Subject: Robotic lawn mower with a front camera

Hello,

We sell garden machines to owners of small family gardens. Many of them won't bury a boundary wire, and won't leave a blind machine alone with toys and pets on the grass. We therefore want a robotic mower with a front camera that finds its way without a wire. We plan 30,000 a year.

It should keep a 500 m² lawn, getting round all of it within ten hours including charging, and climb 40% slopes. It cuts at least 160 mm wide and leaves the clippings on the lawn. The owner sets the cutting height from the phone, from 25 to 55 mm at least. It runs for 50 minutes on a 25.2 V battery at a mean draw of 60 W.

Ready to mow, it may be 620 mm long, 470 mm wide and 280 mm high, and weigh 10 kg. It lives outdoors from spring to autumn, in full sun and rain, and gets hosed down: IP45. It must meet EN 50636-2-107. We want the blades at rest within two seconds of a stop or a lift.

It must use our present charging station, which gives 29.4 V at 2 A through two upward-facing contact domes. They are 28 mm apart, with their tops 107 mm above the station's floor, and end up 60 mm inside the mower's nose.

The mower should cost us no more than €320 ex works. We assemble ourselves and buy from the usual trade around us: foundries, forges, plastics and rubber moulders, sheet-metal and tube shops, machinists, welders, extruders, platers and board assemblers.

Kind regards

# The design

## What 500 m² and a 40% slope ask for

At 22 m/min, a 180 mm cut covers 0.18 × 22 × 50 = 198 m² on a charge. If a third is lost to overlap and turning, 500 m² takes four runs. A 2 Ah battery charges at 2 A in about 75 minutes with its taper, so four runs and three charges take about seven hours. A battery of seven 18650 cells holds 25.2 × 2 = 50 Wh, which is 50 minutes at 60 W. It weighs only 340 g.

I design for a mass of 9.2 kg, or 90 N. On a 40% slope 33 N pull downhill, and grass adds about 8 N of rolling drag. At a wheel radius of 100 mm that is 41 × 0.1 / 2 = 2.1 N m for each of two driven wheels.

## Two driven wheels, two casters, the disc between

Two rear wheels drive and steer by their difference in speed. Four driven wheels would grip better, but each motor with its gearbox, rotor and shaft weighs 505 g even without a brake. Two more bring 9.2 kg over the 10 kg limit before their flanges are counted, and they cost the most of any drive part.

The disc lies between wheels and casters, 160 mm ahead of the axle. Its 180 mm circle leaves 122 mm to the hood's outside on each side, meant to keep feet away. With the same margin a 240 mm disc would make the mower 484 mm wide, over the limit.

Each caster is one bent 8 mm stainless rod, both stem and one-sided axle. A fork of such rod would need a weld and gather grass on both sides. Three times the whole front weight on one caster is 108 N. At a 35 mm lever that gives 108 × 35 / 50.3 = 75 MPa in the rod. At its lower circlip groove it is 108 × 30 / 43.1 = 75 MPa too, which the notch multiplies; fatigue there is still to be calculated.

## Wheel drives that don't load the gearbox

A bought 24 V motor turns at 5,900 rpm. Its 169:1 gearbox gives 35 rpm and 3 N m rated, 4.5 N m peak, against the 2.1 N m needed.

The tyre's middle is 37.5 mm out from the chassis pad. Two 6900 bearings in a die-cast flange carry it, with centres 7 and 19 mm out. The mower's whole weight on one wheel puts 90 × 30.5 / 12 = 229 N on the outer bearing. Driving across the slope, 33 N sideways at the tyre adds 33 × 100 / 12 = 275 N. The static rating is above 1 kN. The gearbox's own sleeve has play, so it carries none of this. A sintered steel hexagon takes the torque from the shaft's flat into the polypropylene wheel, which the flat alone would crush.

Behind each wheel motor sits a brake that a spring closes when the current stops. Gear friction alone might let a parked mower creep down onto a child or a road, since shorted motor windings only slow a wheel that already turns. On a 40% slope each wheel has to hold 33 × 0.1 / 2 = 1.7 N m; the brake's 0.025 N m comes to 0.025 × 169 = 4.2 N m there. It adds cost and 80 g to each motor, and draws 1 W to stay open whenever the mower drives. It holds only as far as the tyres grip: with a friction coefficient of 0.4 and 60% of the weight on them, that is a slope of 0.4 × 0.6 = 24%, and less with the nose downhill, when weight shifts to the casters. On a steeper one a parked mower can still slide, which longer cleats must prevent.

## Blades that give way, on a carriage that doesn't jam

Four thin blades swing on shoulder screws under a disc. A rigid bar would pass every stone's blow to the motor and store more energy to brake. At 2,850 rpm a 2.7 g blade pulls about 17 N on its screw. The motor gives 0.2 N m, or 60 W, and drives the disc directly. It sits in an aluminium cup that takes its heat away.

Setting the height from the phone needs a motor. A screw M8 x 1.25 has a lead angle of about 3 degrees and locks itself, so height needs no holding power; a rack would need a brake. The cup slides in two bushes on one rod, over about 35 mm of guide. The screw pulls 44 mm from that rod, so the cup binds only at a friction coefficient above 35 / (2 × 44) = 0.4. A second rod in a slot stops rotation alone. Two tight rods would fight over the scatter of their moulded seats. The screw works at 50 N and is limited to 150 N.

## One dry room under a floating hood

All electronics except the camera's share one chassis, whose lid closes on a single silicone ring. The ring is 4 mm high in a 3 mm groove and held by fourteen screws. Separate sealed boxes would each need a gasket and glands. A bellows seals the moving cup, lip seals the wheel shafts and sponge the battery hatch; a membrane vent evens out the pressure.

The hood floats 5 mm every way on four rubber mounts, and its magnets report bumps. At an estimated 2.4 N/mm each, the mounts need 48 N for full travel. They take up only 0.12 J of the 0.6 J that the mower carries at full speed, so the camera has to slow it first and hard stops take the rest.

The hood is HDPE: tough, and cheaper than making the whole shell of ASA. Of the shell, only the top cover is ASA, which keeps its colour. HDPE grows more in the sun, by about 250 × 0.00006 × 50 = 0.75 mm at the farthest screw, so the hood's screw holes are oblong with 0.8 mm of play each way.

## Seeing, positioning and stopping

Satellite positioning with corrections over the mobile network replaces the wire, and the camera tells grass from obstacles. Its aluminium back cools the 1.5 W vision computer through a silicone pad, without a fan.

The stop button's magnet works two sensors through the sealed wall. Each accepts only a window of field, so a lost magnet stops the mower too. An open console lid also stops it. Lifted casters drop 8 mm and take magnets away from their sensors. The motor driver brakes the disc electrically.

## How the pieces are made at 30,000 a year

This volume pays for hard tools.

- **Injection mouldings:** most structural parts are PP with 30% glass; wheels are plain PP. They have even walls, about a degree of draft and ribs where they need stiffness. The hood needs a slide for its ribbed nose, the tub one on each side for its motor pads.
- **Die castings:** flanges, cup, hub and camera housing. Only close fits and threads are machined.
- **Metal parts:** blades, contacts and the camera's back are stamped, the wheel drivers sintered, the screws for blades and height cold headed.
- **Soft parts:** gasket, keypad and bellows are pressed; flat seals are cut from sheet.

Motors, bearings, battery, buffers and the camera module are bought.

## Leads, assembly and service

Neighbouring sockets with unlike pins differ in their number of ways, so a plug doesn't fit the socket beside its own. Among neighbours, only the two wheels' plugs are alike. The cutter's lead has a loop for its travel. Leads from the chassis lid are long enough to plug in with the lid held 160 mm above the tub.

The cutter carriage is built with its height drive and goes into the tub from above. Bellows and guard follow from below, then wheel drives, casters, charging block and main board. The finished lid closes the chassis. Wheels, disc and battery come next. The hood is screwed to its mounts from above, the top cover to the hood from below.

The battery comes out through a four-screw hatch underneath, and a blade on one screw. Reaching the boards means taking off cover, hood, the magnet arms on the caster stems, and lid.

## Check against the brief

- **Size:** met. 555 × 423 × 247 mm against 620 × 470 × 280; with its play the hood sweeps 565 × 433 mm.
- **Mass:** 9.2 kg with the wheel brakes against 10 kg, but on a design figure; not shown until leads and fitted boards are weighed in.
- **Cutting width and height:** met, 180 mm against 160, and 20 to 60 mm between the stops against 25 to 55. Clippings drop to the lawn.
- **500 m² in ten hours:** about seven by estimate; to be tested.
- **50 minutes:** a new battery just lasts at a mean of 60 W: 50.4 / 60 = 0.84 hours. Ageing takes it below, so cells above 2 Ah are needed. The open wheel brakes take 2 W of it, the wheels on a level lawn about 6 W and the electronics about 7 W, which leaves 45 W for the cutter. With the cutter at full load it would be shorter; to be tested in thick grass.
- **40% slope:** torque is met, grip is missed: with 60% of the weight on the driven wheels, it takes a friction coefficient of about 41 / (0.6 × 84) = 0.8, less when weight shifts back uphill. Plain rubber on grass gives only about 0.4, so these tyres miss the target: before I release the tooling the rims must shrink, as the hood's edge is only 4 mm above the tyres, and make room for longer cleats that bite into the sod. Their length has to be found on wet turf at 40%, and they may mark the lawn.
- **Charging station:** spacing is met, 28 mm. The contacts rest 1.1 mm below the domes' tops and are lifted by them, about 2.5 mm behind their front bend. If the tolerances, still to be summed, exceed that, they must sit lower and reach further forward. How the station's arm clears the nose is to be tested.
- **IP45, the safety standard and the two-second stop:** to be tested, with the bellows at both ends of its travel.
- **Full sun:** not shown. HDPE, PP and the console lid's PC need UV-stabilised grades, not specified yet, and the heat in battery and vision computer has to be worked out.
- **€320:** not costed; parts, tools and assembly have to be added up. Two driven wheels and the HDPE hood serve it; the wheel brakes count against it.

The weak spots are wet slopes, possible sliding when parked on one of about 24%, or less with the nose downhill, and the strip of about 120 mm left uncut along walls, which the buyer has yet to accept or refuse. The model still lacks the smaller rims with longer cleats, the larger cells and the UV-stabilised grades.

design.py (build123d, millimetres) builds the pieces and their assembly, and ends with product, the parts list, where each made piece names the folder of its shop programs. Its other words: bodies: what moves as one, the first standing still; joins: how the copies of a body hold; joints: a tree, each at 0 in the pose drawn; after: joints that move first; holds_by: the pair that keeps a setting, or hand, or load; lifted: off the floor for this move; stops: copies that meet at the end of a range; couples: gears, screws, belts and cables; rolls: how it runs on the floor; springs: their two ends; cables: drawn only; order: each copy with the way it comes from, and how far; show: about six seconds of the product at work; comes_out: pulls right out; along: threaded on before the wire is fixed; bends: pressed aside as the other moves; in_place: wound, tied or threaded where it sits; limbs: a latch, tab or flap that bends as part of its piece; yearly: how many are made in a year; spec: the ratings, loads, sizes and flows of such a product; drives: what moves each axis; unit: two parts of one bought reducer or screw. Part 1 of 4:

FILE: design.py
"""Robotic lawn mower with a front camera. x: across, nose toward -y, origin on the lawn under the drive axle."""
import functools
import math

from build123d import *


DRAFT = 1
SLOPE = math.tan(math.radians(DRAFT))
LOW = (Align.CENTER, Align.CENTER, Align.MIN)
HIGH = (Align.CENTER, Align.CENTER, Align.MAX)
# Thread-forming screws: pilot hole, clearance hole, boss
BIG_PILOT, BIG_CLEAR, BIG_BOSS = 3.1, 4.3, 8  # 3.9 mm
SMALL_PILOT, SMALL_CLEAR, SMALL_BOSS = 2.3, 3.2, 6.2  # 2.9 mm
LEAD = 0.5  # lead-in of seats, bores and pins
COVE, ROOT, SHUT_OFF = 0.5, 0.25, 3.5  # radii of a moulding's inside corners and of the roots of ribs and bosses, in walls; lean of the edges along which cavity and core shut on each other
MAGNET_GRIP, MAGNET_PLAY = 5.93, 0.3  # the seat of a 6 x 3 disc magnet that is pressed in; its room under what traps it

# ---- Hood and top cover (their heights count from their own origin)
HOOD_Z = 3
HOOD_WALL, COVER_WALL, COVER_GAP = 3.9, 3.3, 0.7  # walls
SKIRT_Z, FOOT_Z = 43, 36
# The hood's flank, station by station from nose to tail: foot (x, y); the crease's height and how far it lies inside the foot;
# the ledge's outer edge and inner end (x, y, z); the belly of the flank; how far the edge is rounded back.
FLANK = [
    ((27, -445), 75, 4, (25, -421, 140), (22, -404, 141), 3, 3),  # nose
    ((82, -443), 75, 4, (75, -418, 140), (70, -401, 141), 3, 3),
    ((135, -435), 75, 4, (120, -409, 140), (113, -392, 141), 3, 3),
    ((164, -422), 75, 4, (148, -398, 140), (137, -382, 141), 2, 3),
    ((179, -409), 75, 4, (158, -390, 137), (143, -379, 137), 2, 3),  # down along the cheek
    ((191, -393), 75, 4, (168, -378, 121), (149, -372, 121), 2, 4),
    ((199, -374), 75, 4, (173, -366, 119), (152, -362, 119), 2, 4),  # shelf under the cheek
    ((207, -338), 73, 3, (179, -333, 119), (158, -332, 119), 2, 4),
    ((209, -306), 68, 3, (182, -300, 119), (160, -299, 119), 2, 4),
    ((210, -293), 64, 2, (184, -289, 118), (160, -286, 119), 2, 5),  # down into the side hollow
    ((211, -281), 61, 2, (199, -279, 86), (160, -272, 113), 1, 6),
    ((211, -266), 59, 2, (204, -268, 76), (160, -258, 109), 0, 7),
    ((212, -225), 58, 2, (207, -225, 75), (158, -220, 109), 0, 7),
    ((212, -180), 58, 2, (208, -182, 75), (156, -180, 109), 0, 7),
    ((212, -155), 58, 2, (208, -162, 81), (155, -163, 112), 0, 7),  # up the fender
    ((211, -135), 58, 1, (206, -149, 103), (153, -153, 127), 0, 7),
    ((211, -110), 58, 1, (204, -132, 146), (150, -137, 164), 0, 7),
    ((209, -75), 58, 1, (201, -95, 188), (144, -101, 203), 0, 7),
    ((207, -30), 58, 1, (198, -40, 212), (138, -44, 221), 0, 7),
    ((204, 25), 58, 1, (195, 25, 217), (128, 22, 223), 0, 7),
    ((201, 75), 58, 1, (192, 72, 215), (118, 58, 222), 0, 7),  # round the tail
    ((195, 103), 58, 1, (186, 97, 212), (108, 74, 221), 0, 7),
    ((165, 111), 58, 1, (160, 105, 213), (95, 83, 221), 0, 7),
    ((103, 115), 58, 1, (100, 109, 216), (68, 87, 221), 0, 7),
    ((36, 116), 58, 1, (35, 110, 218), (25, 89, 222), 0, 7)]
ARCH = [(-122, SKIRT_Z, 0), (-118, 138, 80), (-62, 202, 80), (45, 200, 200), (140, 186, 0)]
# Top cover, across: y at the cheek's foot, forward lean of the section, half width there, lean of the side, crown height, camber, shoulder radius.
CHEEK_Z, BROW_LEAN = 120.5, 0.8
CANOPY = [(-425, BROW_LEAN, 153, 0.24, 188, 21, 52), (-358, BROW_LEAN, 168, 0.22, 204, 20, 54), (-300, 0.55, 176, 0.16, 215.5, 22, 54), (-225, 0.3, 175, 0.11, 229.5, 21, 44),
          (-140, 0.1, 168, 0.09, 240, 19, 24), (-50, 0, 161, 0.09, 245, 17, 14), (40, 0, 152, 0.09, 245, 13, 12), (120, 0, 140, 0.09, 235, 7, 12)]
BROW_Y, BROW_TIP_Y, BROW_DROP, BROW_IN, CHEEK_BEVEL = -358, -374, 9, 1.2, 7
COVER_EDGE = [(-289, CHEEK_Z, 4), (-238, 191, 75), (-140, 210, 500), (-30, 216, 200), (140, 200, 0)]
TAIL = [(175, 0), (150, 62), (128, 96), (90, 103), (30, 106)]
NOSE_BAND = [(30, -417), (100, -410), (150, -394), (200, -365)]
RIB_Z, RIB_PITCH, RIBS, RIB_GAP, RIB_DEPTH, RIB_X = 143, 5.5, 9, 2.2, 0.9, 67
# Nose opening, half outline (x, z) at the surround's rim and at its throat.
MOUTH_RIM_Y, MOUTH_Y, MOUTH_THROUGH = -447, -412, 2  # the bevel runs on past the throat, right through the nose band's wall
MOUTH_RIM = [(66, 225, 0), (73, 160, 12), (69, 130, 12), (50, 71, 18)]
MOUTH = [(58, 225, 0), (58, 161, 12), (49, 143, 12), (42, 90, 14)]
STEPS = [(153, 47), (74, 51)]  # half width and height of the steps in the skirt's edge
# Dish round the console: front y, rear y, half width at front, middle and rear, front and rear corner radius.
DISH_TOP, DISH_FOOT = (-318, 80, 103, 120, 96, 64, 30), (-268, 32, 64, 72, 60, 36, 10)
DISH_TOP_Z, DISH_FOOT_Z = (232, 258), (192, 214)
DISH_HOLE = (-284, 46, 74, 86, 73, 44, 16)
COVER_SCREWS = [(x * side, y) for x, y in ((88, -378), (133, -215), (133, -100), (55, 91.5)) for side in (1, -1)]  # a driver reaches them past the chassis
COVER_MIDDLE, COVER_PLAY = (0, -145), 0.8  # in the sun the hood grows more than the cover, so its holes are oblong
COVER_BOSS_H, TAB_Y, TAB_W, TAB_Z = 14, -335, 14, 107
MOUNT_D, MOUNT_H, MOUNT_PLATE, MOUNT_STUD, MOUNT_NUT, MOUNT_BOSS = 15, 30, 1.5, 10, 4, 12  # bonded rubber buffers M4
MOUNTS = [(x * side, y, z) for x, y, z in ((116, -298, 150), (110, 54, 175)) for side in (1, -1)]  # feet of the hood's mounts
HOOD_MAGNETS, HOOD_MAGNET_Z, TAIL_MAGNET, TAIL_MAGNET_Z = [(30, -328), (-30, -328)], 175, (0, 58), 173.5
HOOD_TRAVEL, BUMPER_D, BUMPER_Z, BUMPER_SLOPE, BUMP_RING_H = 5, 12, 172.5, math.tan(math.radians(9)), 10  # the cones that hold the hood's magnets stop in rings on the deck
GRIP_W, GRIP_Y, GRIP_Z = 88, 99, 192  # carrying grip under the hood's tail
SKIRT_RIBS = [1, 2, 3, 5, 7, 8, 11, 12, 13]  # stations of the flank that have a rib inside

# ---- Chassis: tub and lid
WALL, CASE_WALL, SEAM_Z, FLANGE_Z, FLOOR_Z, SUMP_Z, SUMP_Y = 3, 3.5, 150, 144, 112, 46, 56
TUB_PLAN = [(76, -368, 18), (76, -272, 20), (112, -228, 20), (112, -92, 16), (132, -72, 16), (132, 78, 22)]
FLANGE_W, GROOVE, GASKET_W, GASKET_H = 8, (-1, 3.5), 3.5, 4  # the groove's sides count from the wall's outer face
LID_SCREWS = [(x * side, y) for x, y in ((52, -377.5), (85.5, -285), (121.5, -205), (121.5, -125), (141.5, -46), (141.5, 46), (72, 87.5)) for side in (1, -1)]
EAR = [(70, -362, 0), (117, -347, 12), (129, -292, 12), (104, -236, 0), (70, -270, 0)]
DOWELS, DOWEL_D = [(121.5, -165), (-121.5, -165)], 5
DECK_Z, CASE_COVE = 172, COVE * CASE_WALL
TRAY_Z, CEILING_Z = FLOOR_Z + CASE_WALL, DECK_Z - CASE_WALL
RAIN, VENT, VENT_D = [(70, -12), (70, -26)], (-88, -150), 12
CAMERA_POSTS, CAMERA_POST_Z, CAMERA_LEAD_Z, GROMMET_HOLE = [(22, -352), (-22, -352)], 193, 161, 9
# ---- Battery, 7 cells 18 x 65 side by side
BATTERY, BAY_ROOF_Z, BATTERY_LEAD = (134, 68, 22), 69.5, (0, 0)  # the lead rises between the wheel motors' brakes
HATCH, HATCH_RIM, HATCH_SCREWS = (154, 88), 10, [(x, y) for x in (52, -52) for y in (46, -46)]
SEAL_T, SEAL_GAP, PAD_T, PAD_W = 3, 2, 5, 10
HATCH_SEAL, PAD = [(BATTERY[0] + 14, BATTERY[1] + 14, 8), (BATTERY[0] + 4, BATTERY[1] + 4, 4)], (BATTERY[0] - 0.4, BATTERY[1] - 0.4, 2)
# ---- Drive wheels
AXLE_Z, WHEEL_D, WHEEL_W, WHEEL_X = 100, 200, 35, 162
WHEEL_WALL, SPOKES, SPOKE_Z = 3.5, 12, 5
RIM_R, TREAD_R, CLEATS, DISH_Z, WHEEL_RIBS = 92.5, 96, 22, 26, 72
SHIELD = [(-44, -13, 10), (18, -47, 30), (58, -38, 12), (76, 0, 70), (58, 38, 12), (18, 47, 30), (-44, 13, 10)]
SHIELD_PANEL = [(-30, -6, 4), (19, -32, 16), (48, -25, 5), (60, 0, 40), (48, 25, 5), (19, 32, 16), (-30, 6, 4)]
SHIELD_Z, SHIELD_TURN = 36.5, 50
HOOK_X, HOOK_Y, HOOK_W, HOOK_T, HOOK_CATCH, BARB = 22.5, 43.3, 8, 1.8, 14, 0.7
PAD_X, PAD_BORE, PAD_SCREWS = 141, 48, [(x, y) for x in (25, -25) for y in (25, -25)]
MOTOR_FLANGE, MOTOR_FLANGE_T, BEARING_HUB_H, WHEEL_BEARING, BEARING_SPACER = 62, 4, 31, (10, 22, 6), 6  # two 6900 bearings
WHEEL_BEARINGS_AT = (MOTOR_FLANGE_T, MOTOR_FLANGE_T + WHEEL_BEARING[2] + BEARING_SPACER)
BEARING_SEAT, GEARBOX_PILOT = WHEEL_BEARING[1] - 0.01, 16  # M7 and H7, bored in one set-up
SHAFT_CLIP_Z, SHAFT_CLIP_T, SHAFT_GROOVE = WHEEL_BEARINGS_AT[1] + WHEEL_BEARING[2], 1, (9.6, 1.1)  # DIN 471 circlip
GEARBOX_PCD, SHAFT_D, SHAFT_FLAT, FLAT_FROM, SHAFT_END = 35, 10, 8.5, BEARING_HUB_H + 1, WHEEL_X - PAD_X + DISH_Z  # the wheel's screw is tightened on the shaft's end
DRIVER_AF, DRIVER_L, WHEEL_RATIO = 19, SHAFT_END - WHEEL_WALL - FLAT_FROM, 169
DRIVER_PLAY = 0.08  # on the shaft, before its bore takes 0.016 of zinc flake
# ---- Casters
CASTER_X, CASTER_Y, CASTER_D, CASTER_W, TRAIL, ROD_D, ROD_BEND = 108, -335, 90, 50, 30, 8, 12
EAR_Z, ROD_TOP, ROD_ARM_Z, ROD_SIDE, ROD_END = 120, 171, 99, 35, 17
CASTER_BEARING, CASTER_BEARINGS_AT, CASTER_SPLIT, CASTER_SCREW_R, CASTER_GROOVES = (8, 22, 7), (-19, 6), 16, 30, 16  # 608 bearings
CLIP_T, CLIP_GROOVE = 0.8, (7.6, 0.9)  # DIN 471 circlip
DROP, FLAG_H, FLAG_W, FLAG_REACH, FLAG_MAGNET = 8, 8, 12, 25, 8  # a lifted mower's casters drop, and take a magnet away from its sensor
FLAG_Z = SEAM_Z + 1 + DROP + CLIP_T
STEM_GROOVES, AXLE_GROOVES = (EAR_Z - 3.5, FLAG_Z - CLIP_T, FLAG_Z + FLAG_H + 0.2), (CASTER_BEARINGS_AT[0] - 0.9, CASTER_BEARINGS_AT[1] + 7)
# ---- Cutter, drawn at a cutting height of 40
DISC_Y, CUT_Z, LIFT, CUT_D, BLADES = -160, 40, 20, 180, 4
BLADE_R, BLADE_W, BLADE_T, BLADE_TAIL, BLADE_HOLE, BLADE_BEVEL = 60, 18, 0.6, 8, 6.3, 20
BLADE_REACH = round(math.sqrt((CUT_D / 2) ** 2 - (BLADE_W / 2) ** 2), 1) - BLADE_R
DISC_R, DISC_Z, DISC_HUB_Z, HUB_D, HUB_FLANGE, HUB_SCREW_R = 70, 41.5, 46, 16, (40, 49, 54), 15
GUARD_R, GUARD_CUT, GUARD_RIM_Z, GUARD_PILOT, GUARD_SCREW_R, GUARD_THREAD = 113, 96, 44, 41.6, 25, 6.5
GUARD_SKIRT_Z, GUARD_SKIRT_Y = CUT_Z - 4, -84  # the skirts hide the blades from the sides; the front stays open for the grass
CUP_Z, CUP_TOP, CUP_R, CUP_WALL, CUP_HOLE = 60.5, 164, 31.5, 2.5, 68
CUTTER_FACE_Z, CUTTER_SHAFT, CUTTER_FLAT, CUTTER_END = CUP_Z + WALL, 8, 7, 16
CUTTER_PILOT, CUTTER_PCD, M3_CLEAR, WASHER_T = 22, 28, 3.4, 1
CUTTER_RING, CUTTER_GROOVE = (36, 1.5), (2, 1.15)  # O-ring under the motor; width and depth of its groove
INSERT, HEIGHT_NUT = (5.6, 8.1), (11, 12.5, 14, 1.5)  # hole and length of the heat-set inserts M4; of the nut M8, and of its flange
BELLOWS_R, BELLOWS_T, FOLDS, RING_SCREW_R = (35, 44), 1.4, 3, 56
LIP_GAP, LIP_R, BEAD_H, BEAD_R = 1.5, 28.2, 0.4, (29.6, 48)  # a bead squeezes each lip of the bellows
GUARD_Z = CUP_Z - LIP_GAP - WALL
GUIDE_R, GUIDE_Z, GUIDE_L, GUIDE_BORE, GUIDE_ROD, STAY_ROD, STAY_SLOT = 44, 144, 36, 10, 90, 80, (10.3, 8.3)
FRAME_Z, FRAME_FOOT_Z, FRAME, GEAR_WASHER_T = 185, 126, (104, 130, 18, 0, 25), 1.6
ROD_SEAT, ROD_BOSS, STAY_PLAY = 8.12, 13, 1.2  # the frame's seats for the two rods; the stay rod's is oblong
HOME, HOME_SENSOR, HOME_Z = (41, -5), (6, 16), FRAME_Z + 1
GUIDE_FOOT_Z, GUIDE_TOP = GUIDE_Z - LIFT, GUIDE_Z + GUIDE_L
FRAME_SCREWS = [(x, y) for x in (58, -58) for y in (-22, 62)]
MODULE, PINION_TEETH, GEAR_TEETH, GEAR_Z, GEAR_W, SCREW_PITCH, SCREW_L = 1, 20, 40, 191, 6, 1.25, 70
GEAR_GATE_R = 11
HEIGHT_MOTOR_Y = GUIDE_R + MODULE * (PINION_TEETH + GEAR_TEETH) / 2
# ---- Console
CONSOLE_Z, CONSOLE_BEND_Y, CONSOLE_FALL = 222, -110, 0.11
CONSOLE_PLAN = [(54, -268, 36), (60, -140, 500), (53, -10, 0)]
TOWER_PLAN = [(55, -275, 40), (60.5, -140, 500), (52, 38, 10)]
CROWN_Z, CROWN_R, CAMBER_R, LID_WALL, LID_BEVEL = 241, 1500, 500, 2.4, 4
HINGE_Y, HINGE_Z, HINGE_R, HINGE_PIN, HINGE_LUGS, HINGE_EAR, HINGE_STEP, LID_OPEN = -255, 200, 4.4, 4, (8, 13), (13.3, 16.3), (-249, 184.5), 89
STOP_PLAN = [(52, -9, 2), (51, 38, 10)]
STOP_SIDE = [(-12, 240.5, 0), (-4, 241.5, 0.8), (-1, 247, 1.5), (6, 247, 1.5), (8, 244, 0.8), (30, 242, 3), (41, 231, 0)]
STOP_PIVOT, STOP_TRAVEL, STOP_LUGS, STOP_SPRINGS, STOP_MAGNET = (-36, 228), 4, (39, 43.5), [(28, 22), (-28, 22)], (0, 24)  # the pivot lies well ahead of all that a hand can hit
STOP_ARM_X, STOP_ARM_T, STOP_ARM_Z, STOP_TAIL_Y, STOP_MAGNET_Z = 45.5, 2.8, 233, -56, 227  # two arms reach forward under the console lid; their tails rest on the deck
STOP_WALL, STOP_PIN, STOP_MAGNET_D, PIN_GRIP, PIN_PLAY = 2.2, 3, 10, -0.03, 0.25  # a pin's hole is so much wider than the pin
SPRING_D, SPRING_WIRE, SPRING_L, SPRING_FREE = 9, 0.7, 14, 21
KEYS, KEY_D, KEYPAD, KEYPAD_SQUEEZE = [(x, y) for y in (-30, -50) for x in (-22, 0, 22)], 10, (68, 44, 4, 0, -40), 0.7
LAMPS, LAMP_D = [(x, y) for y in (-30, -50) for x in (-11, 11)], 3.6  # lit pips of the keypad
SAFETY_KEY_Y, SAFETY_KEY, KEY_FOOT_Z, KEY_RIM_Z, KEY_FLOOR = -72, (24, 12), 215.5, 233, 1.5  # the shut lid keeps the key in
CATCH, CATCH_MAGNET, LID_SENSOR = (41, -66), 8, (-41, -66)
# ---- Camera (u across, v up, w forward from its rear face) and charging block
CAMERA_Y, CAMERA_Z, CAMERA_L, CAMERA_WALL = -388, 162, 39, 2.5
CAMERA_BEZEL, CAMERA_BROW, CAMERA_BASE = (62, 48, 6), [(30, 2, 2), (45, 12, 4), (45, 26.5, 4)], [(38, -27, 5), (48, 8, 5), (48, 29, 4)]
CAMERA_BASE_L, CAMERA_BROW_L, CAMERA_SHOULDER = 14, 26, [(22, 8, 2), (28, 13, 4), (28, 25, 4)]  # the brow sweeps forward to this outline
CAMERA_FRAME, CAMERA_SEAM_V, CAMERA_BOSS = (51, 38.4, 4, 0, -1.5), 19.6, (34.5, -9, 20, 11)  # raised frame; seam under the cap; side bosses (u, v, w, diameter)
CAMERA_WINDOW, CAMERA_SLOT, GLASS = (44, 22, 2, 0, -6), (44, 6, 1.5, 0, 11), (52, 38, 2)
CAMERA_SCREWS = [(x * side, y) for x, y in ((34, -22.3), (43.3, 24.3)) for side in (1, -1)]
BACK_T, BACK_BEND, BACK_FOOT, CAMERA_SEAL, CAMERA_SEAL_T, CAMERA_SEAL_WINDOW, CAMERA_PAD = 2, 2, (60, 42), 1.3, 2, (56, 43, 3), 5.2
COMPUTER, COMPUTER_AT, GAP_PAD, CAMERA_SOCKET_U = (22, 22, 3), (-14, 0), (12, 14, 5.5), 22
BLOCK_W, BLOCK_Y, BLOCK_TOP, BLOCK_WALL, DIVIDER_Z = 76, (-402, -369.5, -332), 133, 2.5, 100
BLOCK_SCREWS, STUDS = [(29, -341), (-29, -341)], [(14, -350), (-14, -350)]
CONTACT_W, CONTACT_T, CONTACT_FLAT, CONTACT_TIP, CONTACT_ANGLE, CONTACT_SEAT = 16, 0.6, (-7, 36), 12, 35, 2.5
# ---- Boards: width, length, holes; then where their middle and underside lie
BOARD_T = 1.6
MAIN_BOARD, MAIN_AT = (196, 86, [(x, y) for x in (-65, 0, 65) for y in (-26, 26)]), (0, 0, 126)
CONSOLE_BOARD, CONSOLE_AT = (92, 102, [(0, 10), *((x * side, y) for x, y in ((20, -44), (40, -1), (40, 41)) for side in (1, -1))]), (0, -23, 210)
RADIO_BOARD, RADIO_AT = (100, 42, [(-44, 0), (44, 0)]), (0, -223.5, 191.6)
SENSOR_BOARD, SENSOR_AT = (141, 24, [(-52, 0), (0, 0), (52, 0)]), (0, -328, 164)
TAIL_BOARD, TAIL_AT = (80, 22, [(-31, 0), (17, 0)]), (7, 58, 164)
VISION_BOARD, STANDOFF_L = (52, 39, [(x, y) for x in (-21.5, 21.5) for y in (-15, 15)]), 10

# ---- Micro-Fit 3.0 sockets on the boards (x, y, ways) and ways of the harness
# Neighbours with unlike pins differ in their number of ways, so no plug fits the socket beside its own; spare ways stay empty.
SOCKET_H, PLUG_H = 9.9, 17.6
MAIN_SOCKETS = {"battery": (-32, 36, 6), "right wheel": (-14, 36, 10), "left wheel": (14, 36, 10), "console": (39.5, 36, 8), "tail": (58, 36, 4), "rain": (76, 36, 2),
                "charge": (-76, -36, 2), "cutter": (-32, -36, 8), "height": (9, -36, 12), "sensor": (33, -36, 6), "radio": (54, -36, 8), "camera": (78, -36, 4)}
CONSOLE_SOCKET, RADIO_SOCKET, SENSOR_SOCKET, TAIL_SOCKET = (22, 16, 8), (-35, -13, 8), (38, 6, 6), (31, 0, 4)
HARNESS_X, HARNESS_Z, COMBS_Y, PEG_D, PEG_PITCH, CUTTER_PEGS_Y = -70, 136, (-190, -115), 4, 9, 72

# ---- Lines and bodies that several pieces use
def rounded(corners, steps=3):
    """Guide points of a line through corners (u, v, radius); the first and last stay sharp."""
    out = [Vector(corners[0][:2])]
    for a, b, c in zip(corners, corners[1:], corners[2:]):
        p, back, on = Vector(b[:2]), Vector(a[:2]) - Vector(b[:2]), Vector(c[:2]) - Vector(b[:2])
        turn = math.pi - math.radians(back.get_angle(on))
        leg, w = min(b[2] * math.tan(turn / 2), 0.48 * back.length, 0.48 * on.length), math.cos(turn / 2)
        for t in (k / steps for k in range(steps + 1)):
            out.append(p + (back.normalized() * (1 - t) ** 2 + on.normalized() * t * t) * (leg / ((1 - t) ** 2 + 2 * w * t * (1 - t) + t * t)))
    return [(p.X, p.Y) for p in out + [Vector(corners[-1][:2])]]


def inset(points, by):
    """The same points moved to the left of their line."""
    ways = [(Vector(b) - Vector(a)).normalized() for a, b in zip(points, points[1:])]
    out = []
    for p, a, b in zip(points, ways[:1] + ways, ways + ways[-1:]):
        mitre = (a + b) / (1 + a.dot(b))
        out.append((p[0] - mitre.Y * by, p[1] + mitre.X * by))
    return out


def curve(points):
    """A smooth line guided by the points."""
    count = len(points) - 3
    return Edge.make_bspline(points, [0] * 3 + list(range(count + 1)) + [count] * 3, 3)


def flowing(points, *closing):
    """The same line, closed by straight ones through further points."""
    rest = [points[-1], *closing, points[0]]
    return Wire([curve(points), *(Edge.make_line(a, b) for a, b in zip(rest, rest[1:]))])


def both_sides(half):
    """Half an outline (x > 0), then its mirror image on the way back."""
    return [*half, *((-p[0], *p[1:]) for p in half[::-1])]


def post(x, y, root, tip, d, slope=SLOPE):
    """A round boss or core from the level root to the level tip, d across at its tip, with draft."""
    wide, h = d / 2 + slope * abs(tip - root), abs(tip - root)
    return Solid.make_cone(wide, d / 2, h, Plane((x, y, root), x_dir=(1, 0, 0), z_dir=(0, 0, tip - root)))


def bore(x, y, z0, z1, d):
    return Solid.make_cylinder(d / 2, abs(z1 - z0), Plane((x, y, min(z0, z1))))


def rib(a, b, root, tips, t=1.8, draft=0.6):
    """A rib from a to b, t thick at its tip; tips: the level of its tip, or one level for each end."""
    tips = tips if isinstance(tips, tuple) else (tips, tips)
    a, b = Vector(*a), Vector(*b)
    across, lean = (b - a).normalized().cross(Vector(0, 0, 1)), draft * SLOPE
    wide = t / 2 + lean * max(abs(z - root) for z in tips)
    ends = []
    for p, q, z in ((a, b, tips[0]), (b, a, tips[1])):
        back = lean * abs(z - root)
        foot, top = p + Vector(0, 0, root), p + (q - p).normalized() * back + Vector(0, 0, z)
        ends.append(Wire.make_polygon([foot + across * wide, top + across * (wide - back), top - across * (wide - back), foot - across * wide]))
    return Solid.make_loft(ends, ruled=True)


def side_cut(corners, width=500):
    """A side outline with corners (y, z, radius), drawn right across."""
    with BuildPart(mode=Mode.PRIVATE) as cut:
        with BuildSketch(Plane.YZ):
            with BuildLine():
                FilletPolyline(*[c[:2] for c in corners], radius=[c[2] for c in corners], close=True)
            make_face()
        extrude(amount=width / 2, both=True)
    return cut.part


def pilot(x, y, mouth, end, d=BIG_PILOT):
    """The cored hole for a thread-forming screw."""
    return post(x, y, mouth, end, d - 0.1, 0.55 * SLOPE)


def grown(corners, by):
    """A closed outline with corners (x, y, radius), anticlockwise, moved outward."""
    points = [c[:2] for c in corners]
    moved, out = inset([points[-1], *points, points[0]], -by)[1:-1], []
    for a, b, c, p in zip(corners[-1:] + corners, corners, corners[1:] + corners[:1], moved):
        convex = (b[0] - a[0]) * (c[1] - b[1]) > (b[1] - a[1]) * (c[0] - b[0])
        out.append((*p, max(b[2] + (by if convex else -by), 0.4) if b[2] else 0))
    return out


def outline(corners, by=0.0):
    corners = grown(corners, by)
    with BuildSketch(mode=Mode.PRIVATE) as sketch:
        with BuildLine():
            FilletPolyline(*[c[:2] for c in corners], radius=[c[2] for c in corners], close=True)
        make_face()
    face = sketch.face()
    return face if face.normal_at().Z > 0 else -face


def drafted(corners, root, tip, by=0.0, angle=DRAFT):
    """The outline drawn from the level root to the level tip, toward which it narrows."""
    less = abs(tip - root) * math.tan(math.radians(angle))
    if not angle:
        return Solid.extrude(Pos(0, 0, root) * outline(corners, by), (0, 0, tip - root))
    return Solid.make_loft([(Pos(0, 0, z) * outline(corners, g)).outer_wire() for z, g in ((root, by), (tip, by - less))], ruled=True)


def creases(body, where, least=45):
    """The edges along which the body's skin turns by more than least degrees; where picks them by their middle."""
    faces = [(face, face.edges()) for face in body.faces()]
    normals = lambda edge: [face.normal_at(edge @ 0.5) for face, edges in faces if edge in edges]
    return [edge for edge in body.edges() if where(edge @ 0.5) and len(pair := normals(edge)) == 2 and pair[0].get_angle(pair[1]) > least]


def oblong(width, length, radius, x=0.0, y=0.0):
    return [(x + a * width / 2, y + b * length / 2, radius) for a, b in ((1, -1), (1, 1), (-1, 1), (-1, -1))]


def hexagon(flats, x=0.0, y=0.0):
    return [(x + u, y + v, 0) for u, v in around(flats / math.sqrt(3), 6)]


def around(radius, count, start=0.0):
    return [(radius * math.cos(math.radians(start + 360 * k / count)), radius * math.sin(math.radians(start + 360 * k / count))) for k in range(count)]


def mirrored(spots):
    return [(side * p[0], *p[1:]) for p in spots for side in (1, -1)]


def turned(*corners):
    """A body of revolution about z from its section: corners (r, z), or (r, z, radius)."""
    with BuildPart(mode=Mode.PRIVATE) as body:
        with BuildSketch(Plane.XZ):
            with BuildLine():
                FilletPolyline(*[c[:2] for c in corners], radius=[c[2] if len(c) > 2 else 0 for c in corners], close=True)
            make_face()
        revolve(axis=Axis.Z)
    return body.part


def seat(d, floor, mouth):
    """The wall (r, z) of a moulded seat that grips: straight at the floor, with draft toward the mouth, and a lead-in."""
    r, land, lead = d / 2 - 0.04, math.copysign(2.9, mouth - floor), math.copysign(LEAD, mouth - floor)
    wide = r + 0.55 * SLOPE * abs(mouth - floor - land - lead)
    return [(r, floor), (r, floor + land), (wide, mouth - lead), (wide + LEAD, mouth)]


def lead_in(x, y, mouth, way, d):
    """The chamfer at the mouth of a round hole that runs on upward (way 1) or downward (-1)."""
    return post(x, y, mouth, mouth + way * (LEAD + 0.1), d - 0.2, 1)


def seat_hole(x, y, d, floor, mouth):
    return Pos(x, y) * turned((0, floor), *seat(d, floor, mouth), (0, mouth))


def magnet_seat(x, y, mouth, way, d=6):
    """A glued disc magnet, 3 thick, lies flush in this."""
    return bore(x, y, mouth, mouth + 3 * way, d + 0.1) + lead_in(x, y, mouth, way, d + 0.1)


def bead(r, z):
    """A sealing bead on a level face."""
    return turned((r - 0.7, z), (r + 0.7, z), (r + 0.3, z + BEAD_H), (r - 0.3, z + BEAD_H))


def pegs(x, y, root, tip):
    """A lead is pressed between these."""
    return [post(x + side * PEG_PITCH / 2, y, root, tip, PEG_D) for side in (1, -1)]


def d_shape(d, across):
    """Section of a shaft with one flat, which faces +x."""
    with BuildSketch(mode=Mode.PRIVATE) as section:
        Circle(d / 2)
        with Locations((across, 0)):
            Rectangle(d, d, mode=Mode.SUBTRACT)
    return section.sketch


# ---- The outer shape; "depth" gives the same body that far under the surface
def vault(y, lean, half, side_lean, top, camber, radius, depth):
    """One section across the top cover."""
    side, foot = lambda z: half - side_lean * (z - CHEEK_Z), 78 - depth
    line = rounded([(side(foot), foot, 0), (side(top), top, radius), (0.3 * half, top, 0)], 4)
    line = [line[0], (side(105), 105), *line[1:-1], (0.4 * half, top), (0.13 * half, top)]
    line = both_sides([(x, z - camber * (x / side(top)) ** 2 * (max(z - 105, 0) / (top - 105)) ** 2) for x, z in line])
    return flowing([(x, y - lean * (z - CHEEK_Z), z) for x, z in inset(line, depth * (1 - 0.12 * lean))])


@functools.cache
def canopy(depth):
    """The vault of the top cover, and under it the hood's upper body."""
    return Solid.make_loft([vault(*row, depth) for row in CANOPY])


def roof(x, y, depth):
    return max(p.Z for p, _ in canopy(depth).find_intersection_points(Axis((x, y, 0), (0, 0, 1))))


def brow(depth, side_in, wider):
    """The bevel that turns the cover's front edge down."""
    y, lean, half, side_lean, top, camber, radius = CANOPY[1]
    run = BROW_TIP_Y - BROW_Y
    return Solid.make_loft([vault(y + run * t, lean, half + wider - (side_in - 0.2 * run) * t, side_lean, top - BROW_DROP * t, camber, radius, depth + 0.01) for t in (-1.5, 1.3)], ruled=True)


def before(y):
    """All that lies ahead of the leaning plane that passes the cheek's foot at y."""
    return side_cut([(y + BROW_LEAN * (CHEEK_Z - 100), 100, 0), (y + BROW_LEAN * (CHEEK_Z - 260), 260, 0), (-560, 260, 0), (-560, 100, 0)])


def ring(half):
    """A closed flowing line from the guide points of its half at x > 0, nose first."""
    side = [(0, *half[0][1:]), *half, (0, *half[-1][1:])]
    return Wire([curve(side), curve([(-p[0], *p[1:]) for p in side[::-1]])])


@functools.cache
def lower_body(depth):
    """Skirt, side hollows and fenders: strips lofted between the lines that run round the hood."""
    def along(line, k):
        mirrored = lambda p: Vector(-p.X, p.Y, p.Z)
        before, after = line[k - 1] if k else mirrored(line[0]), line[k + 1] if k + 1 < len(line) else mirrored(line[k])
        return ((line[k] - before).normalized() + (after - line[k]).normalized()).normalized()

    feet, edges, ends = [Vector(*row[0], FOOT_Z) for row in FLANK], [Vector(row[3]) for row in FLANK], [Vector(row[4]) for row in FLANK]
    stations = []
    for k, (_, crease_z, crease_in, _, _, belly, back) in enumerate(FLANK):
        level = along(feet, k).cross(Vector(0, 0, 1))
        crease = feet[k] + Vector(0, 0, crease_z - FOOT_Z) - level * crease_in
        up, over = (edges[k] - crease).normalized(), (ends[k] - edges[k]).normalized()
        flank = (along(edges, k) if belly else along(feet, k)).cross(up).normalized()
        ledge, ledge_end = along(edges, k).cross(over).normalized(), along(ends, k).cross(over).normalized()
        edge = edges[k] - (flank + ledge) * (depth / (1 + flank.dot(ledge)))
        crease, end, back = crease - level * (depth * (1.05 if belly else 1)), ends[k] - ledge_end * depth, back - 0.45 * depth
        step = crease + Vector(0, 0, 0.6) - level * (0.7 if crease_in > 3 else 0.1)
        low, high = edge - (edge - crease).normalized() * back, edge + (end - edge).normalized() * back
        stations.append([feet[k] - level * depth + Vector(0, 0, -depth), crease, step, (step + low) / 2 + flank * belly, low, (low + edge * 2 + high) / 4, high, end,
                         Vector(end.X / 2, end.Y / 2 - 80, 95 - depth)])
    lines = [ring([tuple(p) for p in line]) for line in zip(*stations)]
    strips = [face for a, b in ((0, 1), (1, 2), (2, 4), (4, 6), (6, 7), (7, 8)) for face in Shell.make_loft(lines[a:b + 1], ruled=b - a == 1).faces()]
    return Solid(Shell([Face(lines[0]), *strips, Face(lines[-1])])).fix()


def band_line(half, way, depth, z):
    """Plan line of the wall that closes the nose (way 1) or the tail (-1); it has 2 degrees of draft."""
    line = [(-x, y) for x, y in half[::-1]] + half if way > 0 else both_sides(half)
    return inset(line, depth + (z - (140 if way > 0 else 225)) * 2 * SLOPE)


def upright(half, way, depth, end_y):
    """That wall, and all that lies between it and end_y."""
    lines = {z: band_line(half, way, depth, z) for z in (50, 270)}
    return Solid.make_loft([flowing([(x, y, z) for x, y in line], (line[-1][0], end_y, z), (line[0][0], end_y, z)) for z, line in lines.items()], ruled=True)


def behind_tail(depth):
    return Solid.make_box(400, 150, 210, Plane((-200, 12, 55))) - upright(TAIL, -1, depth, -20)


def tail_cove(depth, radius):
    """The strip that rounds the corner between vault and tail, from shoulder to shoulder."""
    body = canopy(depth) - behind_tail(depth)
    edge, = creases(body, lambda p: p.Y > 0 and p.Z > CONSOLE_Z)
    faces, sections = [face for face in body.faces() if edge in face.edges()], []
    for p in (edge @ (0.5 + k / 64) for k in range(-15, 16)):
        a, b = (face.normal_at(p) for face in faces)
        centre = p - (a + b) * (radius / (1 + a.dot(b)))
        ends = [p + (centre + n * radius - p) * 1.5 + n * 0.14 for n in (a, b)]
        sections.append(Wire([Edge.make_three_point_arc(ends[0], centre + (a + b).normalized() * radius, ends[1]), *(Edge.make_line(end, p + (a + b) * 0.6) for end in ends)]))
    return Solid.make_loft(sections)


def upper_body(depth):
    under = COVER_WALL + COVER_GAP + depth
    body = (canopy(under) & upright(NOSE_BAND, 1, depth, 130)) - behind_tail(under)
    return body if depth else body - tail_cove(under, COVE * COVER_WALL)


def surround(grow):
    """The bevelled surround of the nose opening."""
    rim, throat = (inset(rounded(both_sides(half)), grow) for half in (MOUTH_RIM, MOUTH))
    past = 0 if grow else MOUTH_THROUGH
    throat = [tuple(Vector(b) + (Vector(b) - Vector(a)) * (past / (MOUTH_Y - MOUTH_RIM_Y)))[:2] for a, b in zip(rim, throat)]
    return Solid.make_loft([flowing([(x, MOUTH_RIM_Y, z) for x, z in rim]), flowing([(x, MOUTH_Y + past + 2 * SLOPE * (z - 90), z) for x, z in throat])], ruled=True)


def nose_grooves():
    """The grooves between the ribs of the nose band."""
    grooves = []
    for z in (RIB_Z + k * RIB_PITCH for k in range(RIBS)):
        line = band_line(NOSE_BAND, 1, RIB_DEPTH, z)
        strip = Face(flowing([(x, y, z) for x, y in line], (line[-1][0], -430, z), (line[0][0], -430, z)))
        grooves += (Solid.extrude(strip, (0, 0, RIB_GAP)) - Solid.make_box(2 * RIB_X, 80, 300, Plane((-RIB_X, -450, 0)))).solids()
    return grooves


def dish_ring(size, heights, grow=0):
    front, rear, w_front, w_mid, w_rear, r_front, r_rear = size
    half = rounded([(0, front, 0), (w_front, front + 4, r_front), (w_mid, (front + rear) / 2, 900), (w_rear, rear - 3, r_rear), (0, rear, 0)])[1:-1]
    return ring([(x, y, heights[0] + (heights[1] - heights[0]) * (y - front) / (rear - front)) for x, y in inset([(8, front), *half, (8, rear)], -grow)])


def dish(grow):
    return Solid.make_loft([dish_ring(DISH_FOOT, DISH_FOOT_Z, grow), dish_ring(DISH_TOP, DISH_TOP_Z, grow)], ruled=True)


def dish_hole(grow):
    return Solid.make_loft([dish_ring(DISH_HOLE, (z, z), grow + (z - 210) * 3 * SLOPE) for z in (180, 270)], ruled=True)


@functools.cache
def cover_boss_feet():
    """Where the cover's bosses stand in the hood's wells."""
    return [(x, y, round(roof(x, y, COVER_WALL)) - COVER_BOSS_H) for x, y in COVER_SCREWS]


def cheek_tab(side, grow):
    """The tab under a cheek, or its slot in the hood."""
    a, b = ((side * max(p.X for p, _ in canopy(COVER_WALL - 1.05).find_intersection_points(Axis((0, y, CHEEK_Z + 0.5), (1, 0, 0)))), y) for y in (TAB_Y - TAB_W / 2 - grow, TAB_Y + TAB_W / 2 + grow))
    return rib(a, b, CHEEK_Z + (1 if not grow else -1), TAB_Z - grow, 1.8 + 2 * grow)


def cheek_bevel(side):
    """What turns the foot of a cheek down; the crease runs level."""
    crease = CHEEK_Z + CHEEK_BEVEL
    line = [(max(p.X for p, _ in canopy(0).find_intersection_points(Axis((0, y, crease), (1, 0, 0)))), y) for y in range(-400, -265, 15)]
    rims = []
    for z in (70, crease + 6):
        points = [(side * (x + 2 * SLOPE * (crease - z)), y, z) for x, y in line]
        rest = [points[-1], (side * 220, line[-1][1], z), (side * 220, line[0][1], z), points[0]]
        rims.append(Wire([Edge.make_spline(points, parameters=list(range(len(points)))), *(Edge.make_line(a, b) for a, b in zip(rest, rest[1:]))]))
    return Solid.make_loft(rims, ruled=True)


def wells(depth):
    """Pockets in the hood's top for the cover's bosses, the heads of the mounts and the sensor magnets."""
    return [*(post(x, y, 260, z - depth, BIG_BOSS + 2 + 1.6 * depth) for x, y, z in cover_boss_feet()),
            *(post(x, y, 260, z + MOUNT_H + HOOD_WALL - depth, 20 + 1.6 * depth) for x, y, z in MOUNTS),
            *(post(x, y, 260, *((BUMPER_Z, BUMPER_D) if depth else (HOOD_MAGNET_Z + 3, MAGNET_GRIP + 2 * LEAD)), BUMPER_SLOPE) for x, y in HOOD_MAGNETS)]


@functools.cache
def hood_outside():
    with BuildPart() as body:
        add(lower_body(0))
        add(upper_body(0))
        add(surround(0), mode=Mode.SUBTRACT)
        add(nose_grooves(), mode=Mode.SUBTRACT)
        add(wells(0), mode=Mode.SUBTRACT)
        add([bore(x, y, HOOD_MAGNET_Z, HOOD_MAGNET_Z + 3, MAGNET_GRIP) + lead_in(x, y, HOOD_MAGNET_Z + 3, -1, MAGNET_GRIP) for x, y in HOOD_MAGNETS], mode=Mode.SUBTRACT)
    return body.part


@functools.cache
def hood_room():
    with BuildPart() as room:
        add(lower_body(HOOD_WALL))
        add(upper_body(HOOD_WALL))
        add(surround(HOOD_WALL), mode=Mode.SUBTRACT)
        add(wells(HOOD_WALL), mode=Mode.SUBTRACT)
        ribs = []
        for k in SKIRT_RIBS:
            (x, y), (x0, y0), (x1, y1), (_, _, top) = FLANK[k][0], FLANK[k - 1][0], FLANK[k + 1][0], FLANK[k][3]
            inward = Vector(y0 - y1, x1 - x0).normalized()
            a, b = Vector(x, y) + inward * 3, Vector(x, y) + inward * (24 if top > 100 else 16)
            ribs += [rib((side * a.X, a.Y), (side * b.X, b.Y), 125 if top > 100 else 95, (SKIRT_Z + 1, 118 if top > 100 else 86)) for side in (1, -1)]
        add(ribs, mode=Mode.SUBTRACT)
        add(rib((-GRIP_W / 2, GRIP_Y), (GRIP_W / 2, GRIP_Y), 240, GRIP_Z, 2.4), mode=Mode.SUBTRACT)
        add([rib((x, GRIP_Y), (x, GRIP_Y + 10), 236, GRIP_Z + 0.5) for x in range(-40, 41, 16)], mode=Mode.SUBTRACT)
        r = MOUNT_D / 2 + 0.5
        add([Pos(x, y, z + MOUNT_H) * turned((r, 1), (r, 0), (r + 2, -2), (r + 3.6, -2), (r + 4.2, 1)) for x, y, z in MOUNTS], mode=Mode.SUBTRACT)  # these rims centre it on the mounts
    return room.part


def hood_trim():
    """All that lies under the hood's lower edge."""
    with BuildPart() as trim:
        add(side_cut([(-520, SKIRT_Z, 0), *ARCH, (ARCH[-1][0], 0, 0), (-520, 0, 0)], 540))
        with BuildSketch(Plane.XZ.offset(400)):
            for half, z in STEPS:
                Polygon((-half - 20, z - 16), (half + 20, z - 16), (half, z), (-half, z), align=None)
        extrude(amount=120)
    return trim.part


def hood_holes():
    slot = drafted(oblong(BIG_CLEAR + 2 * COVER_PLAY, BIG_CLEAR, BIG_CLEAR / 2 - 0.1), 0, -HOOD_WALL, angle=0)
    return [*(Location((x, y, z), math.degrees(math.atan2(y - COVER_MIDDLE[1], x))) * slot for x, y, z in cover_boss_feet()), *(bore(x, y, z + MOUNT_H, z + MOUNT_H + HOOD_WALL, 5) for x, y, z in MOUNTS)]


def make_hood():
    with BuildPart() as hood:
        add(hood_outside())
        add(hood_room(), mode=Mode.SUBTRACT)
        add(hood_trim(), mode=Mode.SUBTRACT)
        add([dish_hole(22), cheek_tab(1, 0.4), cheek_tab(-1, 0.4), *hood_holes()], mode=Mode.SUBTRACT)
    return hood.part


@functools.cache
def cover_body(depth):
    with BuildPart() as body:
        add(canopy(depth))
        add(dish(depth * 1.4), mode=Mode.SUBTRACT)
        if depth:
            fillet(creases(body, lambda p: abs(p.X) < DISH_TOP[3] and DISH_TOP[0] < p.Y < DISH_TOP[1] and p.Z > DISH_FOOT_Z[1]), COVE * depth)
        add(behind_tail(depth), mode=Mode.SUBTRACT)
        add(before(BROW_Y + 18) - (brow(depth, 0, 1.2) if depth else brow(0, BROW_IN, 0)), mode=Mode.SUBTRACT)
        if depth:
            add(tail_cove(depth, COVE * depth), mode=Mode.SUBTRACT)
            add([post(x, y, 260, z, BIG_BOSS) - pilot(x, y, z, z + COVER_BOSS_H - 0.5) for x, y, z in cover_boss_feet()], mode=Mode.SUBTRACT)
            add([rib((x - 2.5, y), (x + 2.5, y), roof(x, y, 0), HOOD_MAGNET_Z + 3 + MAGNET_PLAY, 1.4, 0.55) for x, y in HOOD_MAGNETS], mode=Mode.SUBTRACT)  # these trap the hood's magnets
            tube = post(*TAIL_MAGNET, 260, TAIL_MAGNET_Z, STOP_MAGNET_D + 3, 0.55 * SLOPE)
            add(tube.cut(magnet_seat(*TAIL_MAGNET, TAIL_MAGNET_Z, 1, STOP_MAGNET_D), post(*TAIL_MAGNET, TAIL_MAGNET_Z + 3, 260, STOP_MAGNET_D - 2.4, 0.55 * SLOPE)), mode=Mode.SUBTRACT)
        else:
            add([cheek_bevel(1), cheek_bevel(-1)], mode=Mode.SUBTRACT)
    return body.part


def cover_trim():
    """All that lies under the cover's edge, but for the tail magnet's tube."""
    tip = lambda z: BROW_TIP_Y - BROW_LEAN * (z - CHEEK_Z)
    under = [side_cut([(tip(260), 260, 0), (tip(CHEEK_Z), CHEEK_Z, 10), *COVER_EDGE, (140, 30, 0), (-560, 30, 0), (-560, 260, 0)]), Pos(0, 0, COVER_GAP) * lower_body(0)]
    return [trim - bore(*TAIL_MAGNET, TAIL_MAGNET_Z - 5, 230, 2 * STOP_MAGNET_D) for trim in under]


def make_top_cover():
    with BuildPart() as cover:
        add(cover_body(0))
        add(cover_body(COVER_WALL), mode=Mode.SUBTRACT)
        for tool in [*cover_trim(), dish_hole(0)]:
            add(tool, mode=Mode.SUBTRACT)
        add([cheek_tab(1, 0), cheek_tab(-1, 0)])
    return cover.part


# ---- Chassis
def board_posts(board, at):
    return [(at[0] + x, at[1] + y) for x, y in board[2]]


def at_disc(spots):
    return [(x, y + DISC_Y) for x, y in spots]


GUIDE, STAY = around(GUIDE_R, 3, 30)[:2]  # the carriage runs on one rod; the other only keeps it from turning
RING_SCREWS = around(RING_SCREW_R, 4, 45)

def axle_plane(side):
    """A motor pad: z points out along the axle."""
    return Plane((side * PAD_X, 0, AXLE_Z), x_dir=(0, side, 0), z_dir=(side, 0, 0))


def tub_body(depth):
    """Front tray and drive housing, with rounded lower edges."""
    floor, sump, y = FLOOR_Z + depth, SUMP_Z + depth, SUMP_Y - depth
    with BuildPart(mode=Mode.PRIVATE) as body:
        add(drafted(both_sides(TUB_PLAN), SEAM_Z if depth else FLANGE_Z, 40, -depth))
        add(side_cut([(-400, floor, 0), (-y, floor, 3 + depth), (1.5 - y, sump, 10 - depth), (y - 1.5, sump, 10 - depth), (y, floor, 3 + depth), (100, floor, 0), (100, 30, 0), (-400, 30, 0)]), mode=Mode.SUBTRACT)
        under = [face for face in body.faces() if abs(face.normal_at().X) < 1e-4 and face.bounding_box().max.Z < FLANGE_Z - 1]
        fillet([e for e in body.edges() if sum(e in face.edges() for face in under) == 1], 8 - depth)
    return body.part


def tub_room():
    """The tub's inside, with gussets along the tray and in the drive housing."""
    bare = tub_body(CASE_WALL)
    gussets = [rib((side * 84, y), (side * 109.5, y), TRAY_Z - 1, (TRAY_Z + 6, FLANGE_Z - 2), 2.2) for side in (1, -1) for y in (-190, -155, -120)]
    gussets += [rib((side * 96, y), (side * 96, math.copysign(SUMP_Y - 2.5, y)), SUMP_Z + 2.5, (SUMP_Z + 12, FLOOR_Z - 4), 2.2) for side in (1, -1) for y in (-25, 25)]
    room, skin = bare.cut(*gussets).solid(), bare.shell()
    return room.fillet(ROOT * CASE_WALL, creases(room, lambda p: p.Z < FLANGE_Z and skin.distance_to(p) < 0.01, 15))


def seam_flange(z):
    with BuildPart(mode=Mode.PRIVATE) as flange:
        with BuildSketch(Plane.XY.offset(z)):
            add(outline(both_sides(TUB_PLAN), FLANGE_W))
            with Locations(*LID_SCREWS, *DOWELS):
                Circle(6)
        extrude(amount=WALL)
    return flange.part


def flange_root(body, z):
    """The corner between the seam's flange and the wall."""
    within = Pos(0, 0, z) * outline(both_sides(TUB_PLAN), 1)
    return creases(body, within.is_inside)


def seam_band(inner, outer, z, height):
    return drafted(both_sides(TUB_PLAN), z, z + height, outer, 0) - drafted(both_sides(TUB_PLAN), z, z + height, inner, 0)


def bay(grow):
    """The battery's room, or with grow its wall, which stands on the sump's floor."""
    plan = oblong(BATTERY[0] + 4, BATTERY[1] + 4, 4)
    with BuildPart(mode=Mode.PRIVATE) as room:
        add(drafted(plan, SUMP_Z, BAY_ROOF_Z + grow, grow))
        fillet(room.edges().group_by(Axis.Z)[-1], COVE * WALL + grow)
        if grow:
            add(drafted(plan, SUMP_Z, SUMP_Z + CASE_WALL, grow + 3, 0))
            fillet(creases(room, lambda p: p.Z > SUMP_Z + CASE_WALL - 0.01 and (Pos(0, 0, p.Z) * outline(plan, grow + 1)).is_inside(p)), CASE_COVE)
    return room.part


def mount_hole(x, y, z):
    """The seat of a mount's insert, and room under it for the stud."""
    (d, length), top = INSERT, z + HOOD_Z
    return seat_hole(x, y, d, top - length, top) + post(x, y, top - length, top - MOUNT_STUD - 1, 4.4)


def make_chassis_tub():
    floor, main_posts = TRAY_Z, board_posts(MAIN_BOARD, MAIN_AT)
    with BuildPart() as tub:
        add(tub_body(0))
        add(seam_flange(FLANGE_Z))
        fillet(flange_root(tub, FLANGE_Z), CASE_COVE)
        add([post(x, y, FLANGE_Z, SEAM_Z - 16, BIG_BOSS) for x, y in LID_SCREWS] + [bore(x, y, FLANGE_Z, SEAM_Z, BIG_BOSS + 0.4) for x, y in LID_SCREWS])
        for side in (1, -1):  # ribbed caster ears
            x, (mount_x, mount_y, mount_z) = side * CASTER_X, MOUNTS[side < 0]
            add(drafted(EAR if side > 0 else both_sides(EAR)[len(EAR):], FLANGE_Z, FLANGE_Z + WALL, angle=0))
            add([post(x, CASTER_Y, FLANGE_Z, EAR_Z, 16), bore(x, CASTER_Y, FLANGE_Z, SEAM_Z, 16), post(mount_x, mount_y, FLANGE_Z, FLANGE_Z - 4.5, BIG_BOSS + 2)])
            add(post(mount_x, mount_y, FLANGE_Z + 1, mount_z + HOOD_Z, MOUNT_BOSS))
            add([rib((x, CASTER_Y), (side * 73, y), FLANGE_Z + 1, EAR_Z + 3, 2) for y in (-352, -327, -302)])
            add(rib((x, CASTER_Y), (mount_x, mount_y), FLANGE_Z + 1, (EAR_Z + 6, FLANGE_Z - 2), 2))
            with Locations(axle_plane(side)):  # motor pad
                add([post(0, 0, -12, 0, PAD_BORE + 8), *(post(u, v, -12, 0, BIG_BOSS) for u, v in PAD_SCREWS)])
                add([rib((0.7 * u, 0.7 * v), (u, v), -12, -2, 2) for u, v in PAD_SCREWS])
        r = DOWEL_D / 2
        add([Pos(x, y, SEAM_Z) * turned((0, -4), (r + 0.1, -4), (r - 0.05, 5), (r - 1.05, 7), (0, 7)) for x, y in DOWELS])  # these find the lid before it meets the gasket
        add(seam_band(-CASE_WALL - 1, GROOVE[1] + 1.6, FLANGE_Z + WALL, WALL))
        add(tub_room(), mode=Mode.SUBTRACT)
        add(seam_band(*GROOVE, FLANGE_Z + WALL, WALL), mode=Mode.SUBTRACT)
        add([bay(WALL) - bore(0, 0, SUMP_Z, SUMP_Z + 1, 400), *(post(x, y, BAY_ROOF_Z + 1, MAIN_AT[2], SMALL_BOSS + 1.4, 1.8 * SLOPE) for x, y in main_posts)])
        add([post(x, y, SUMP_Z + 3, SUMP_Z + 14, BIG_BOSS) + bore(x, y, SUMP_Z, SUMP_Z + 3, BIG_BOSS + 1) for x, y in HATCH_SCREWS])
        add([post(x, y, floor - 1, FRAME_FOOT_Z, BIG_BOSS) for x, y in at_disc(RING_SCREWS + FRAME_SCREWS) + BLOCK_SCREWS])
        add([bore(0, DISC_Y, floor - 1, floor + 3, CUP_HOLE + 7), *(post(x, y, floor - 1, GUIDE_FOOT_Z, 14) for x, y in at_disc([GUIDE, STAY]))])
        add([rib((x, -330), (x, -206), floor - 1, floor + 8) for x in (-20, 20)] + [rib((-reach, y), (reach, y), floor - 1, floor + 7) for y, reach in ((-300, 66), (-262, 72), (-224, 100))])
        add([rib((x, -200), (x, -70), floor - 1, floor + 7) for x in (-84, 84)])
        add([peg for y in COMBS_Y for peg in pegs(HARNESS_X, y, floor - 1, HARNESS_Z + 4)])
        add(bay(0), mode=Mode.SUBTRACT)
        for side in (1, -1):  # ribs that centre the battery
            add([rib((x, side * (BATTERY[1] / 2 + 0.05)), (x, side * (BATTERY[1] / 2 + 3)), BAY_ROOF_Z + 1, (SUMP_Z + HATCH_RIM + 3, SUMP_Z + HATCH_RIM - 1)) for x in (-45, 45)])
            add([rib((side * (BATTERY[0] / 2 + 0.05), y), (side * (BATTERY[0] / 2 + 3), y), BAY_ROOF_Z + 1, (SUMP_Z + HATCH_RIM + 3, SUMP_Z + HATCH_RIM - 1)) for y in (-30.2, 30.2)])
        holes = [post(0, DISC_Y, FLOOR_Z, floor + 3, CUP_HOLE), bore(*BATTERY_LEAD, BAY_ROOF_Z, BAY_ROOF_Z + WALL, 18), *(bore(x, y, FLOOR_Z, floor, 3.2) for x, y in STUDS)]
        holes += [pilot(x, y, SEAM_Z, SEAM_Z - 14) for x, y in LID_SCREWS] + [mount_hole(*foot) for foot in MOUNTS[:2]]
        holes += [pilot(x, y, SUMP_Z, SUMP_Z + 12) for x, y in HATCH_SCREWS] + [pilot(x, y, FLOOR_Z, FLOOR_Z + 12) for x, y in at_disc(RING_SCREWS) + BLOCK_SCREWS]
        holes += [pilot(x, y, FRAME_FOOT_Z, floor - 0.5) for x, y in at_disc(FRAME_SCREWS)] + [seat_hole(x, y, 8, floor, GUIDE_FOOT_Z) for x, y in at_disc([GUIDE, STAY])]
        holes += [pilot(x, y, MAIN_AT[2], MAIN_AT[2] - 9.5, SMALL_PILOT) for x, y in main_posts] + [post(x, y, BAY_ROOF_Z - WALL, MAIN_AT[2] - 11.5, 4.4, 1.5 * SLOPE) for x, y in main_posts]
        add(holes, mode=Mode.SUBTRACT)
        for side in (1, -1):
            with Locations((side * CASTER_X, CASTER_Y)):
                add(bush_seats(EAR_Z, SEAM_Z), mode=Mode.SUBTRACT)
            with Locations(axle_plane(side)):
                add([post(0, 0, 0, -20, PAD_BORE - 0.4, 0.6 * SLOPE), *(pilot(u, v, 0, -11) for u, v in PAD_SCREWS)], mode=Mode.SUBTRACT)
    return tub.part


def bush_seats(low, high):
    """Two seats for 8 x 10 flanged bushes, in line."""
    return turned((0, low), *seat(10, low + 9.2, low)[::-1], (4.3, low + 9.2), (4.55, high - 9.2), *seat(10, high - 9.2, high), (0, high))


def console_z(y):
    return CONSOLE_Z + min(y - CONSOLE_BEND_Y, 0) * CONSOLE_FALL


def lid_body(depth):
    """The lid's dome with the console tower on it."""
    step_y, step_z = HINGE_STEP
    with BuildPart(mode=Mode.PRIVATE) as body:
        add(drafted(both_sides(TUB_PLAN), SEAM_Z, DECK_Z - depth, -depth, 3))
        fillet(body.edges().group_by(Axis.Z)[-1], 5 - depth)
        top = inset([(-290, step_z), (step_y - 1, step_z), (step_y, console_z(step_y)), (CONSOLE_BEND_Y, CONSOLE_Z), (60, CONSOLE_Z)], -depth)
        radii = (0, 0, 0, 100, 0) if depth else (0, CASE_COVE, 0, 0, 0)
        tower = drafted(both_sides(TOWER_PLAN), DECK_Z - 6, CONSOLE_Z + 2, 2.8 - depth, 3) - side_cut([*((y, z, r) for (y, z), r in zip(top, radii)), (60, 240, 0), (-290, 240, 0)])
        add(tower.fillet(CASE_COVE, creases(tower, lambda p: p.Z > DECK_Z)) if depth else tower)  # outside, its edge stays square: the console lid rests on it
        fillet(creases(body, lambda p: abs(p.Z - DECK_Z + depth) < 0.01), CASE_COVE + depth)
    return body.part


def lug(x0, x1, y, z, radius, root, reach=0.0, draft=0.6):
    """A hinge lug between x0 and x1, round about (y, z), on a root at another level; reach carries it back along y."""
    way, low = math.copysign(1, root - z), abs(root - z) + radius
    spread = max(draft, DRAFT) * SLOPE * low
    with BuildPart(mode=Mode.PRIVATE) as made:
        add(side_cut([(y - radius - spread, root, 0), (y - radius, z - way * radius, radius - 0.1), (y + radius + reach, z - way * radius, radius - 0.1), (y + radius + reach + spread, root, 0)]))
        add(drafted(oblong(abs(x1 - x0), 80, 0, (x0 + x1) / 2, y), root, z - way * (radius + 1), angle=draft), mode=Mode.INTERSECT)
    return made.part


def cross_hole(y, z, x0, x1, d):
    return Solid.make_cylinder(d / 2, abs(x1 - x0), Plane((min(x0, x1), y, z), z_dir=(1, 0, 0)))


def pin_hole(y, z, inner, outer, d):
    """A hole along x for a pin that comes from the outer side."""
    way = math.copysign(1, inner - outer)
    return cross_hole(y, z, inner, outer, d) + Plane((outer, y, z), z_dir=(way, 0, 0)) * lead_in(0, 0, 0, 1, d)


def bump_ring(x, y):
    """Ends the hood's travel every way; the slit drains it."""
    radius = lambda z: BUMPER_D / 2 + HOOD_TRAVEL + BUMPER_SLOPE * (z - BUMPER_Z - HOOD_Z)
    foot, top = DECK_Z - 1, DECK_Z + BUMP_RING_H
    wall = turned((radius(foot), foot), (radius(top) + 2.2, foot), (radius(top) + 2, top), (radius(top), top))
    return Pos(x, y) * (wall - Rot(0, 0, 45 if x < 0 else 135) * drafted(oblong(20, 3, 0, 12), top + 1, foot - 1))


def key_shape(root, tip, by):
    return drafted(oblong(*SAFETY_KEY, 5, y=SAFETY_KEY_Y), root, tip, by)


def grommet_hole():
    return Solid.make_cylinder(GROMMET_HOLE / 2, 36, Plane((0, TUB_PLAN[0][1] + 6, CAMERA_LEAD_Z), z_dir=(0, -1, 0)))


CATCH_Z = CONSOLE_AT[2] + BOARD_T + MAGNET_PLAY  # the console board traps the catch magnet


def lid_pin_holes(side):
    return [pin_hole(y, z, side * (inner - 1), side * outer, d + PIN_GRIP) for (y, z), (inner, outer), d in (((HINGE_Y, HINGE_Z), HINGE_LUGS, HINGE_PIN), (STOP_PIVOT, STOP_LUGS, STOP_PIN))]
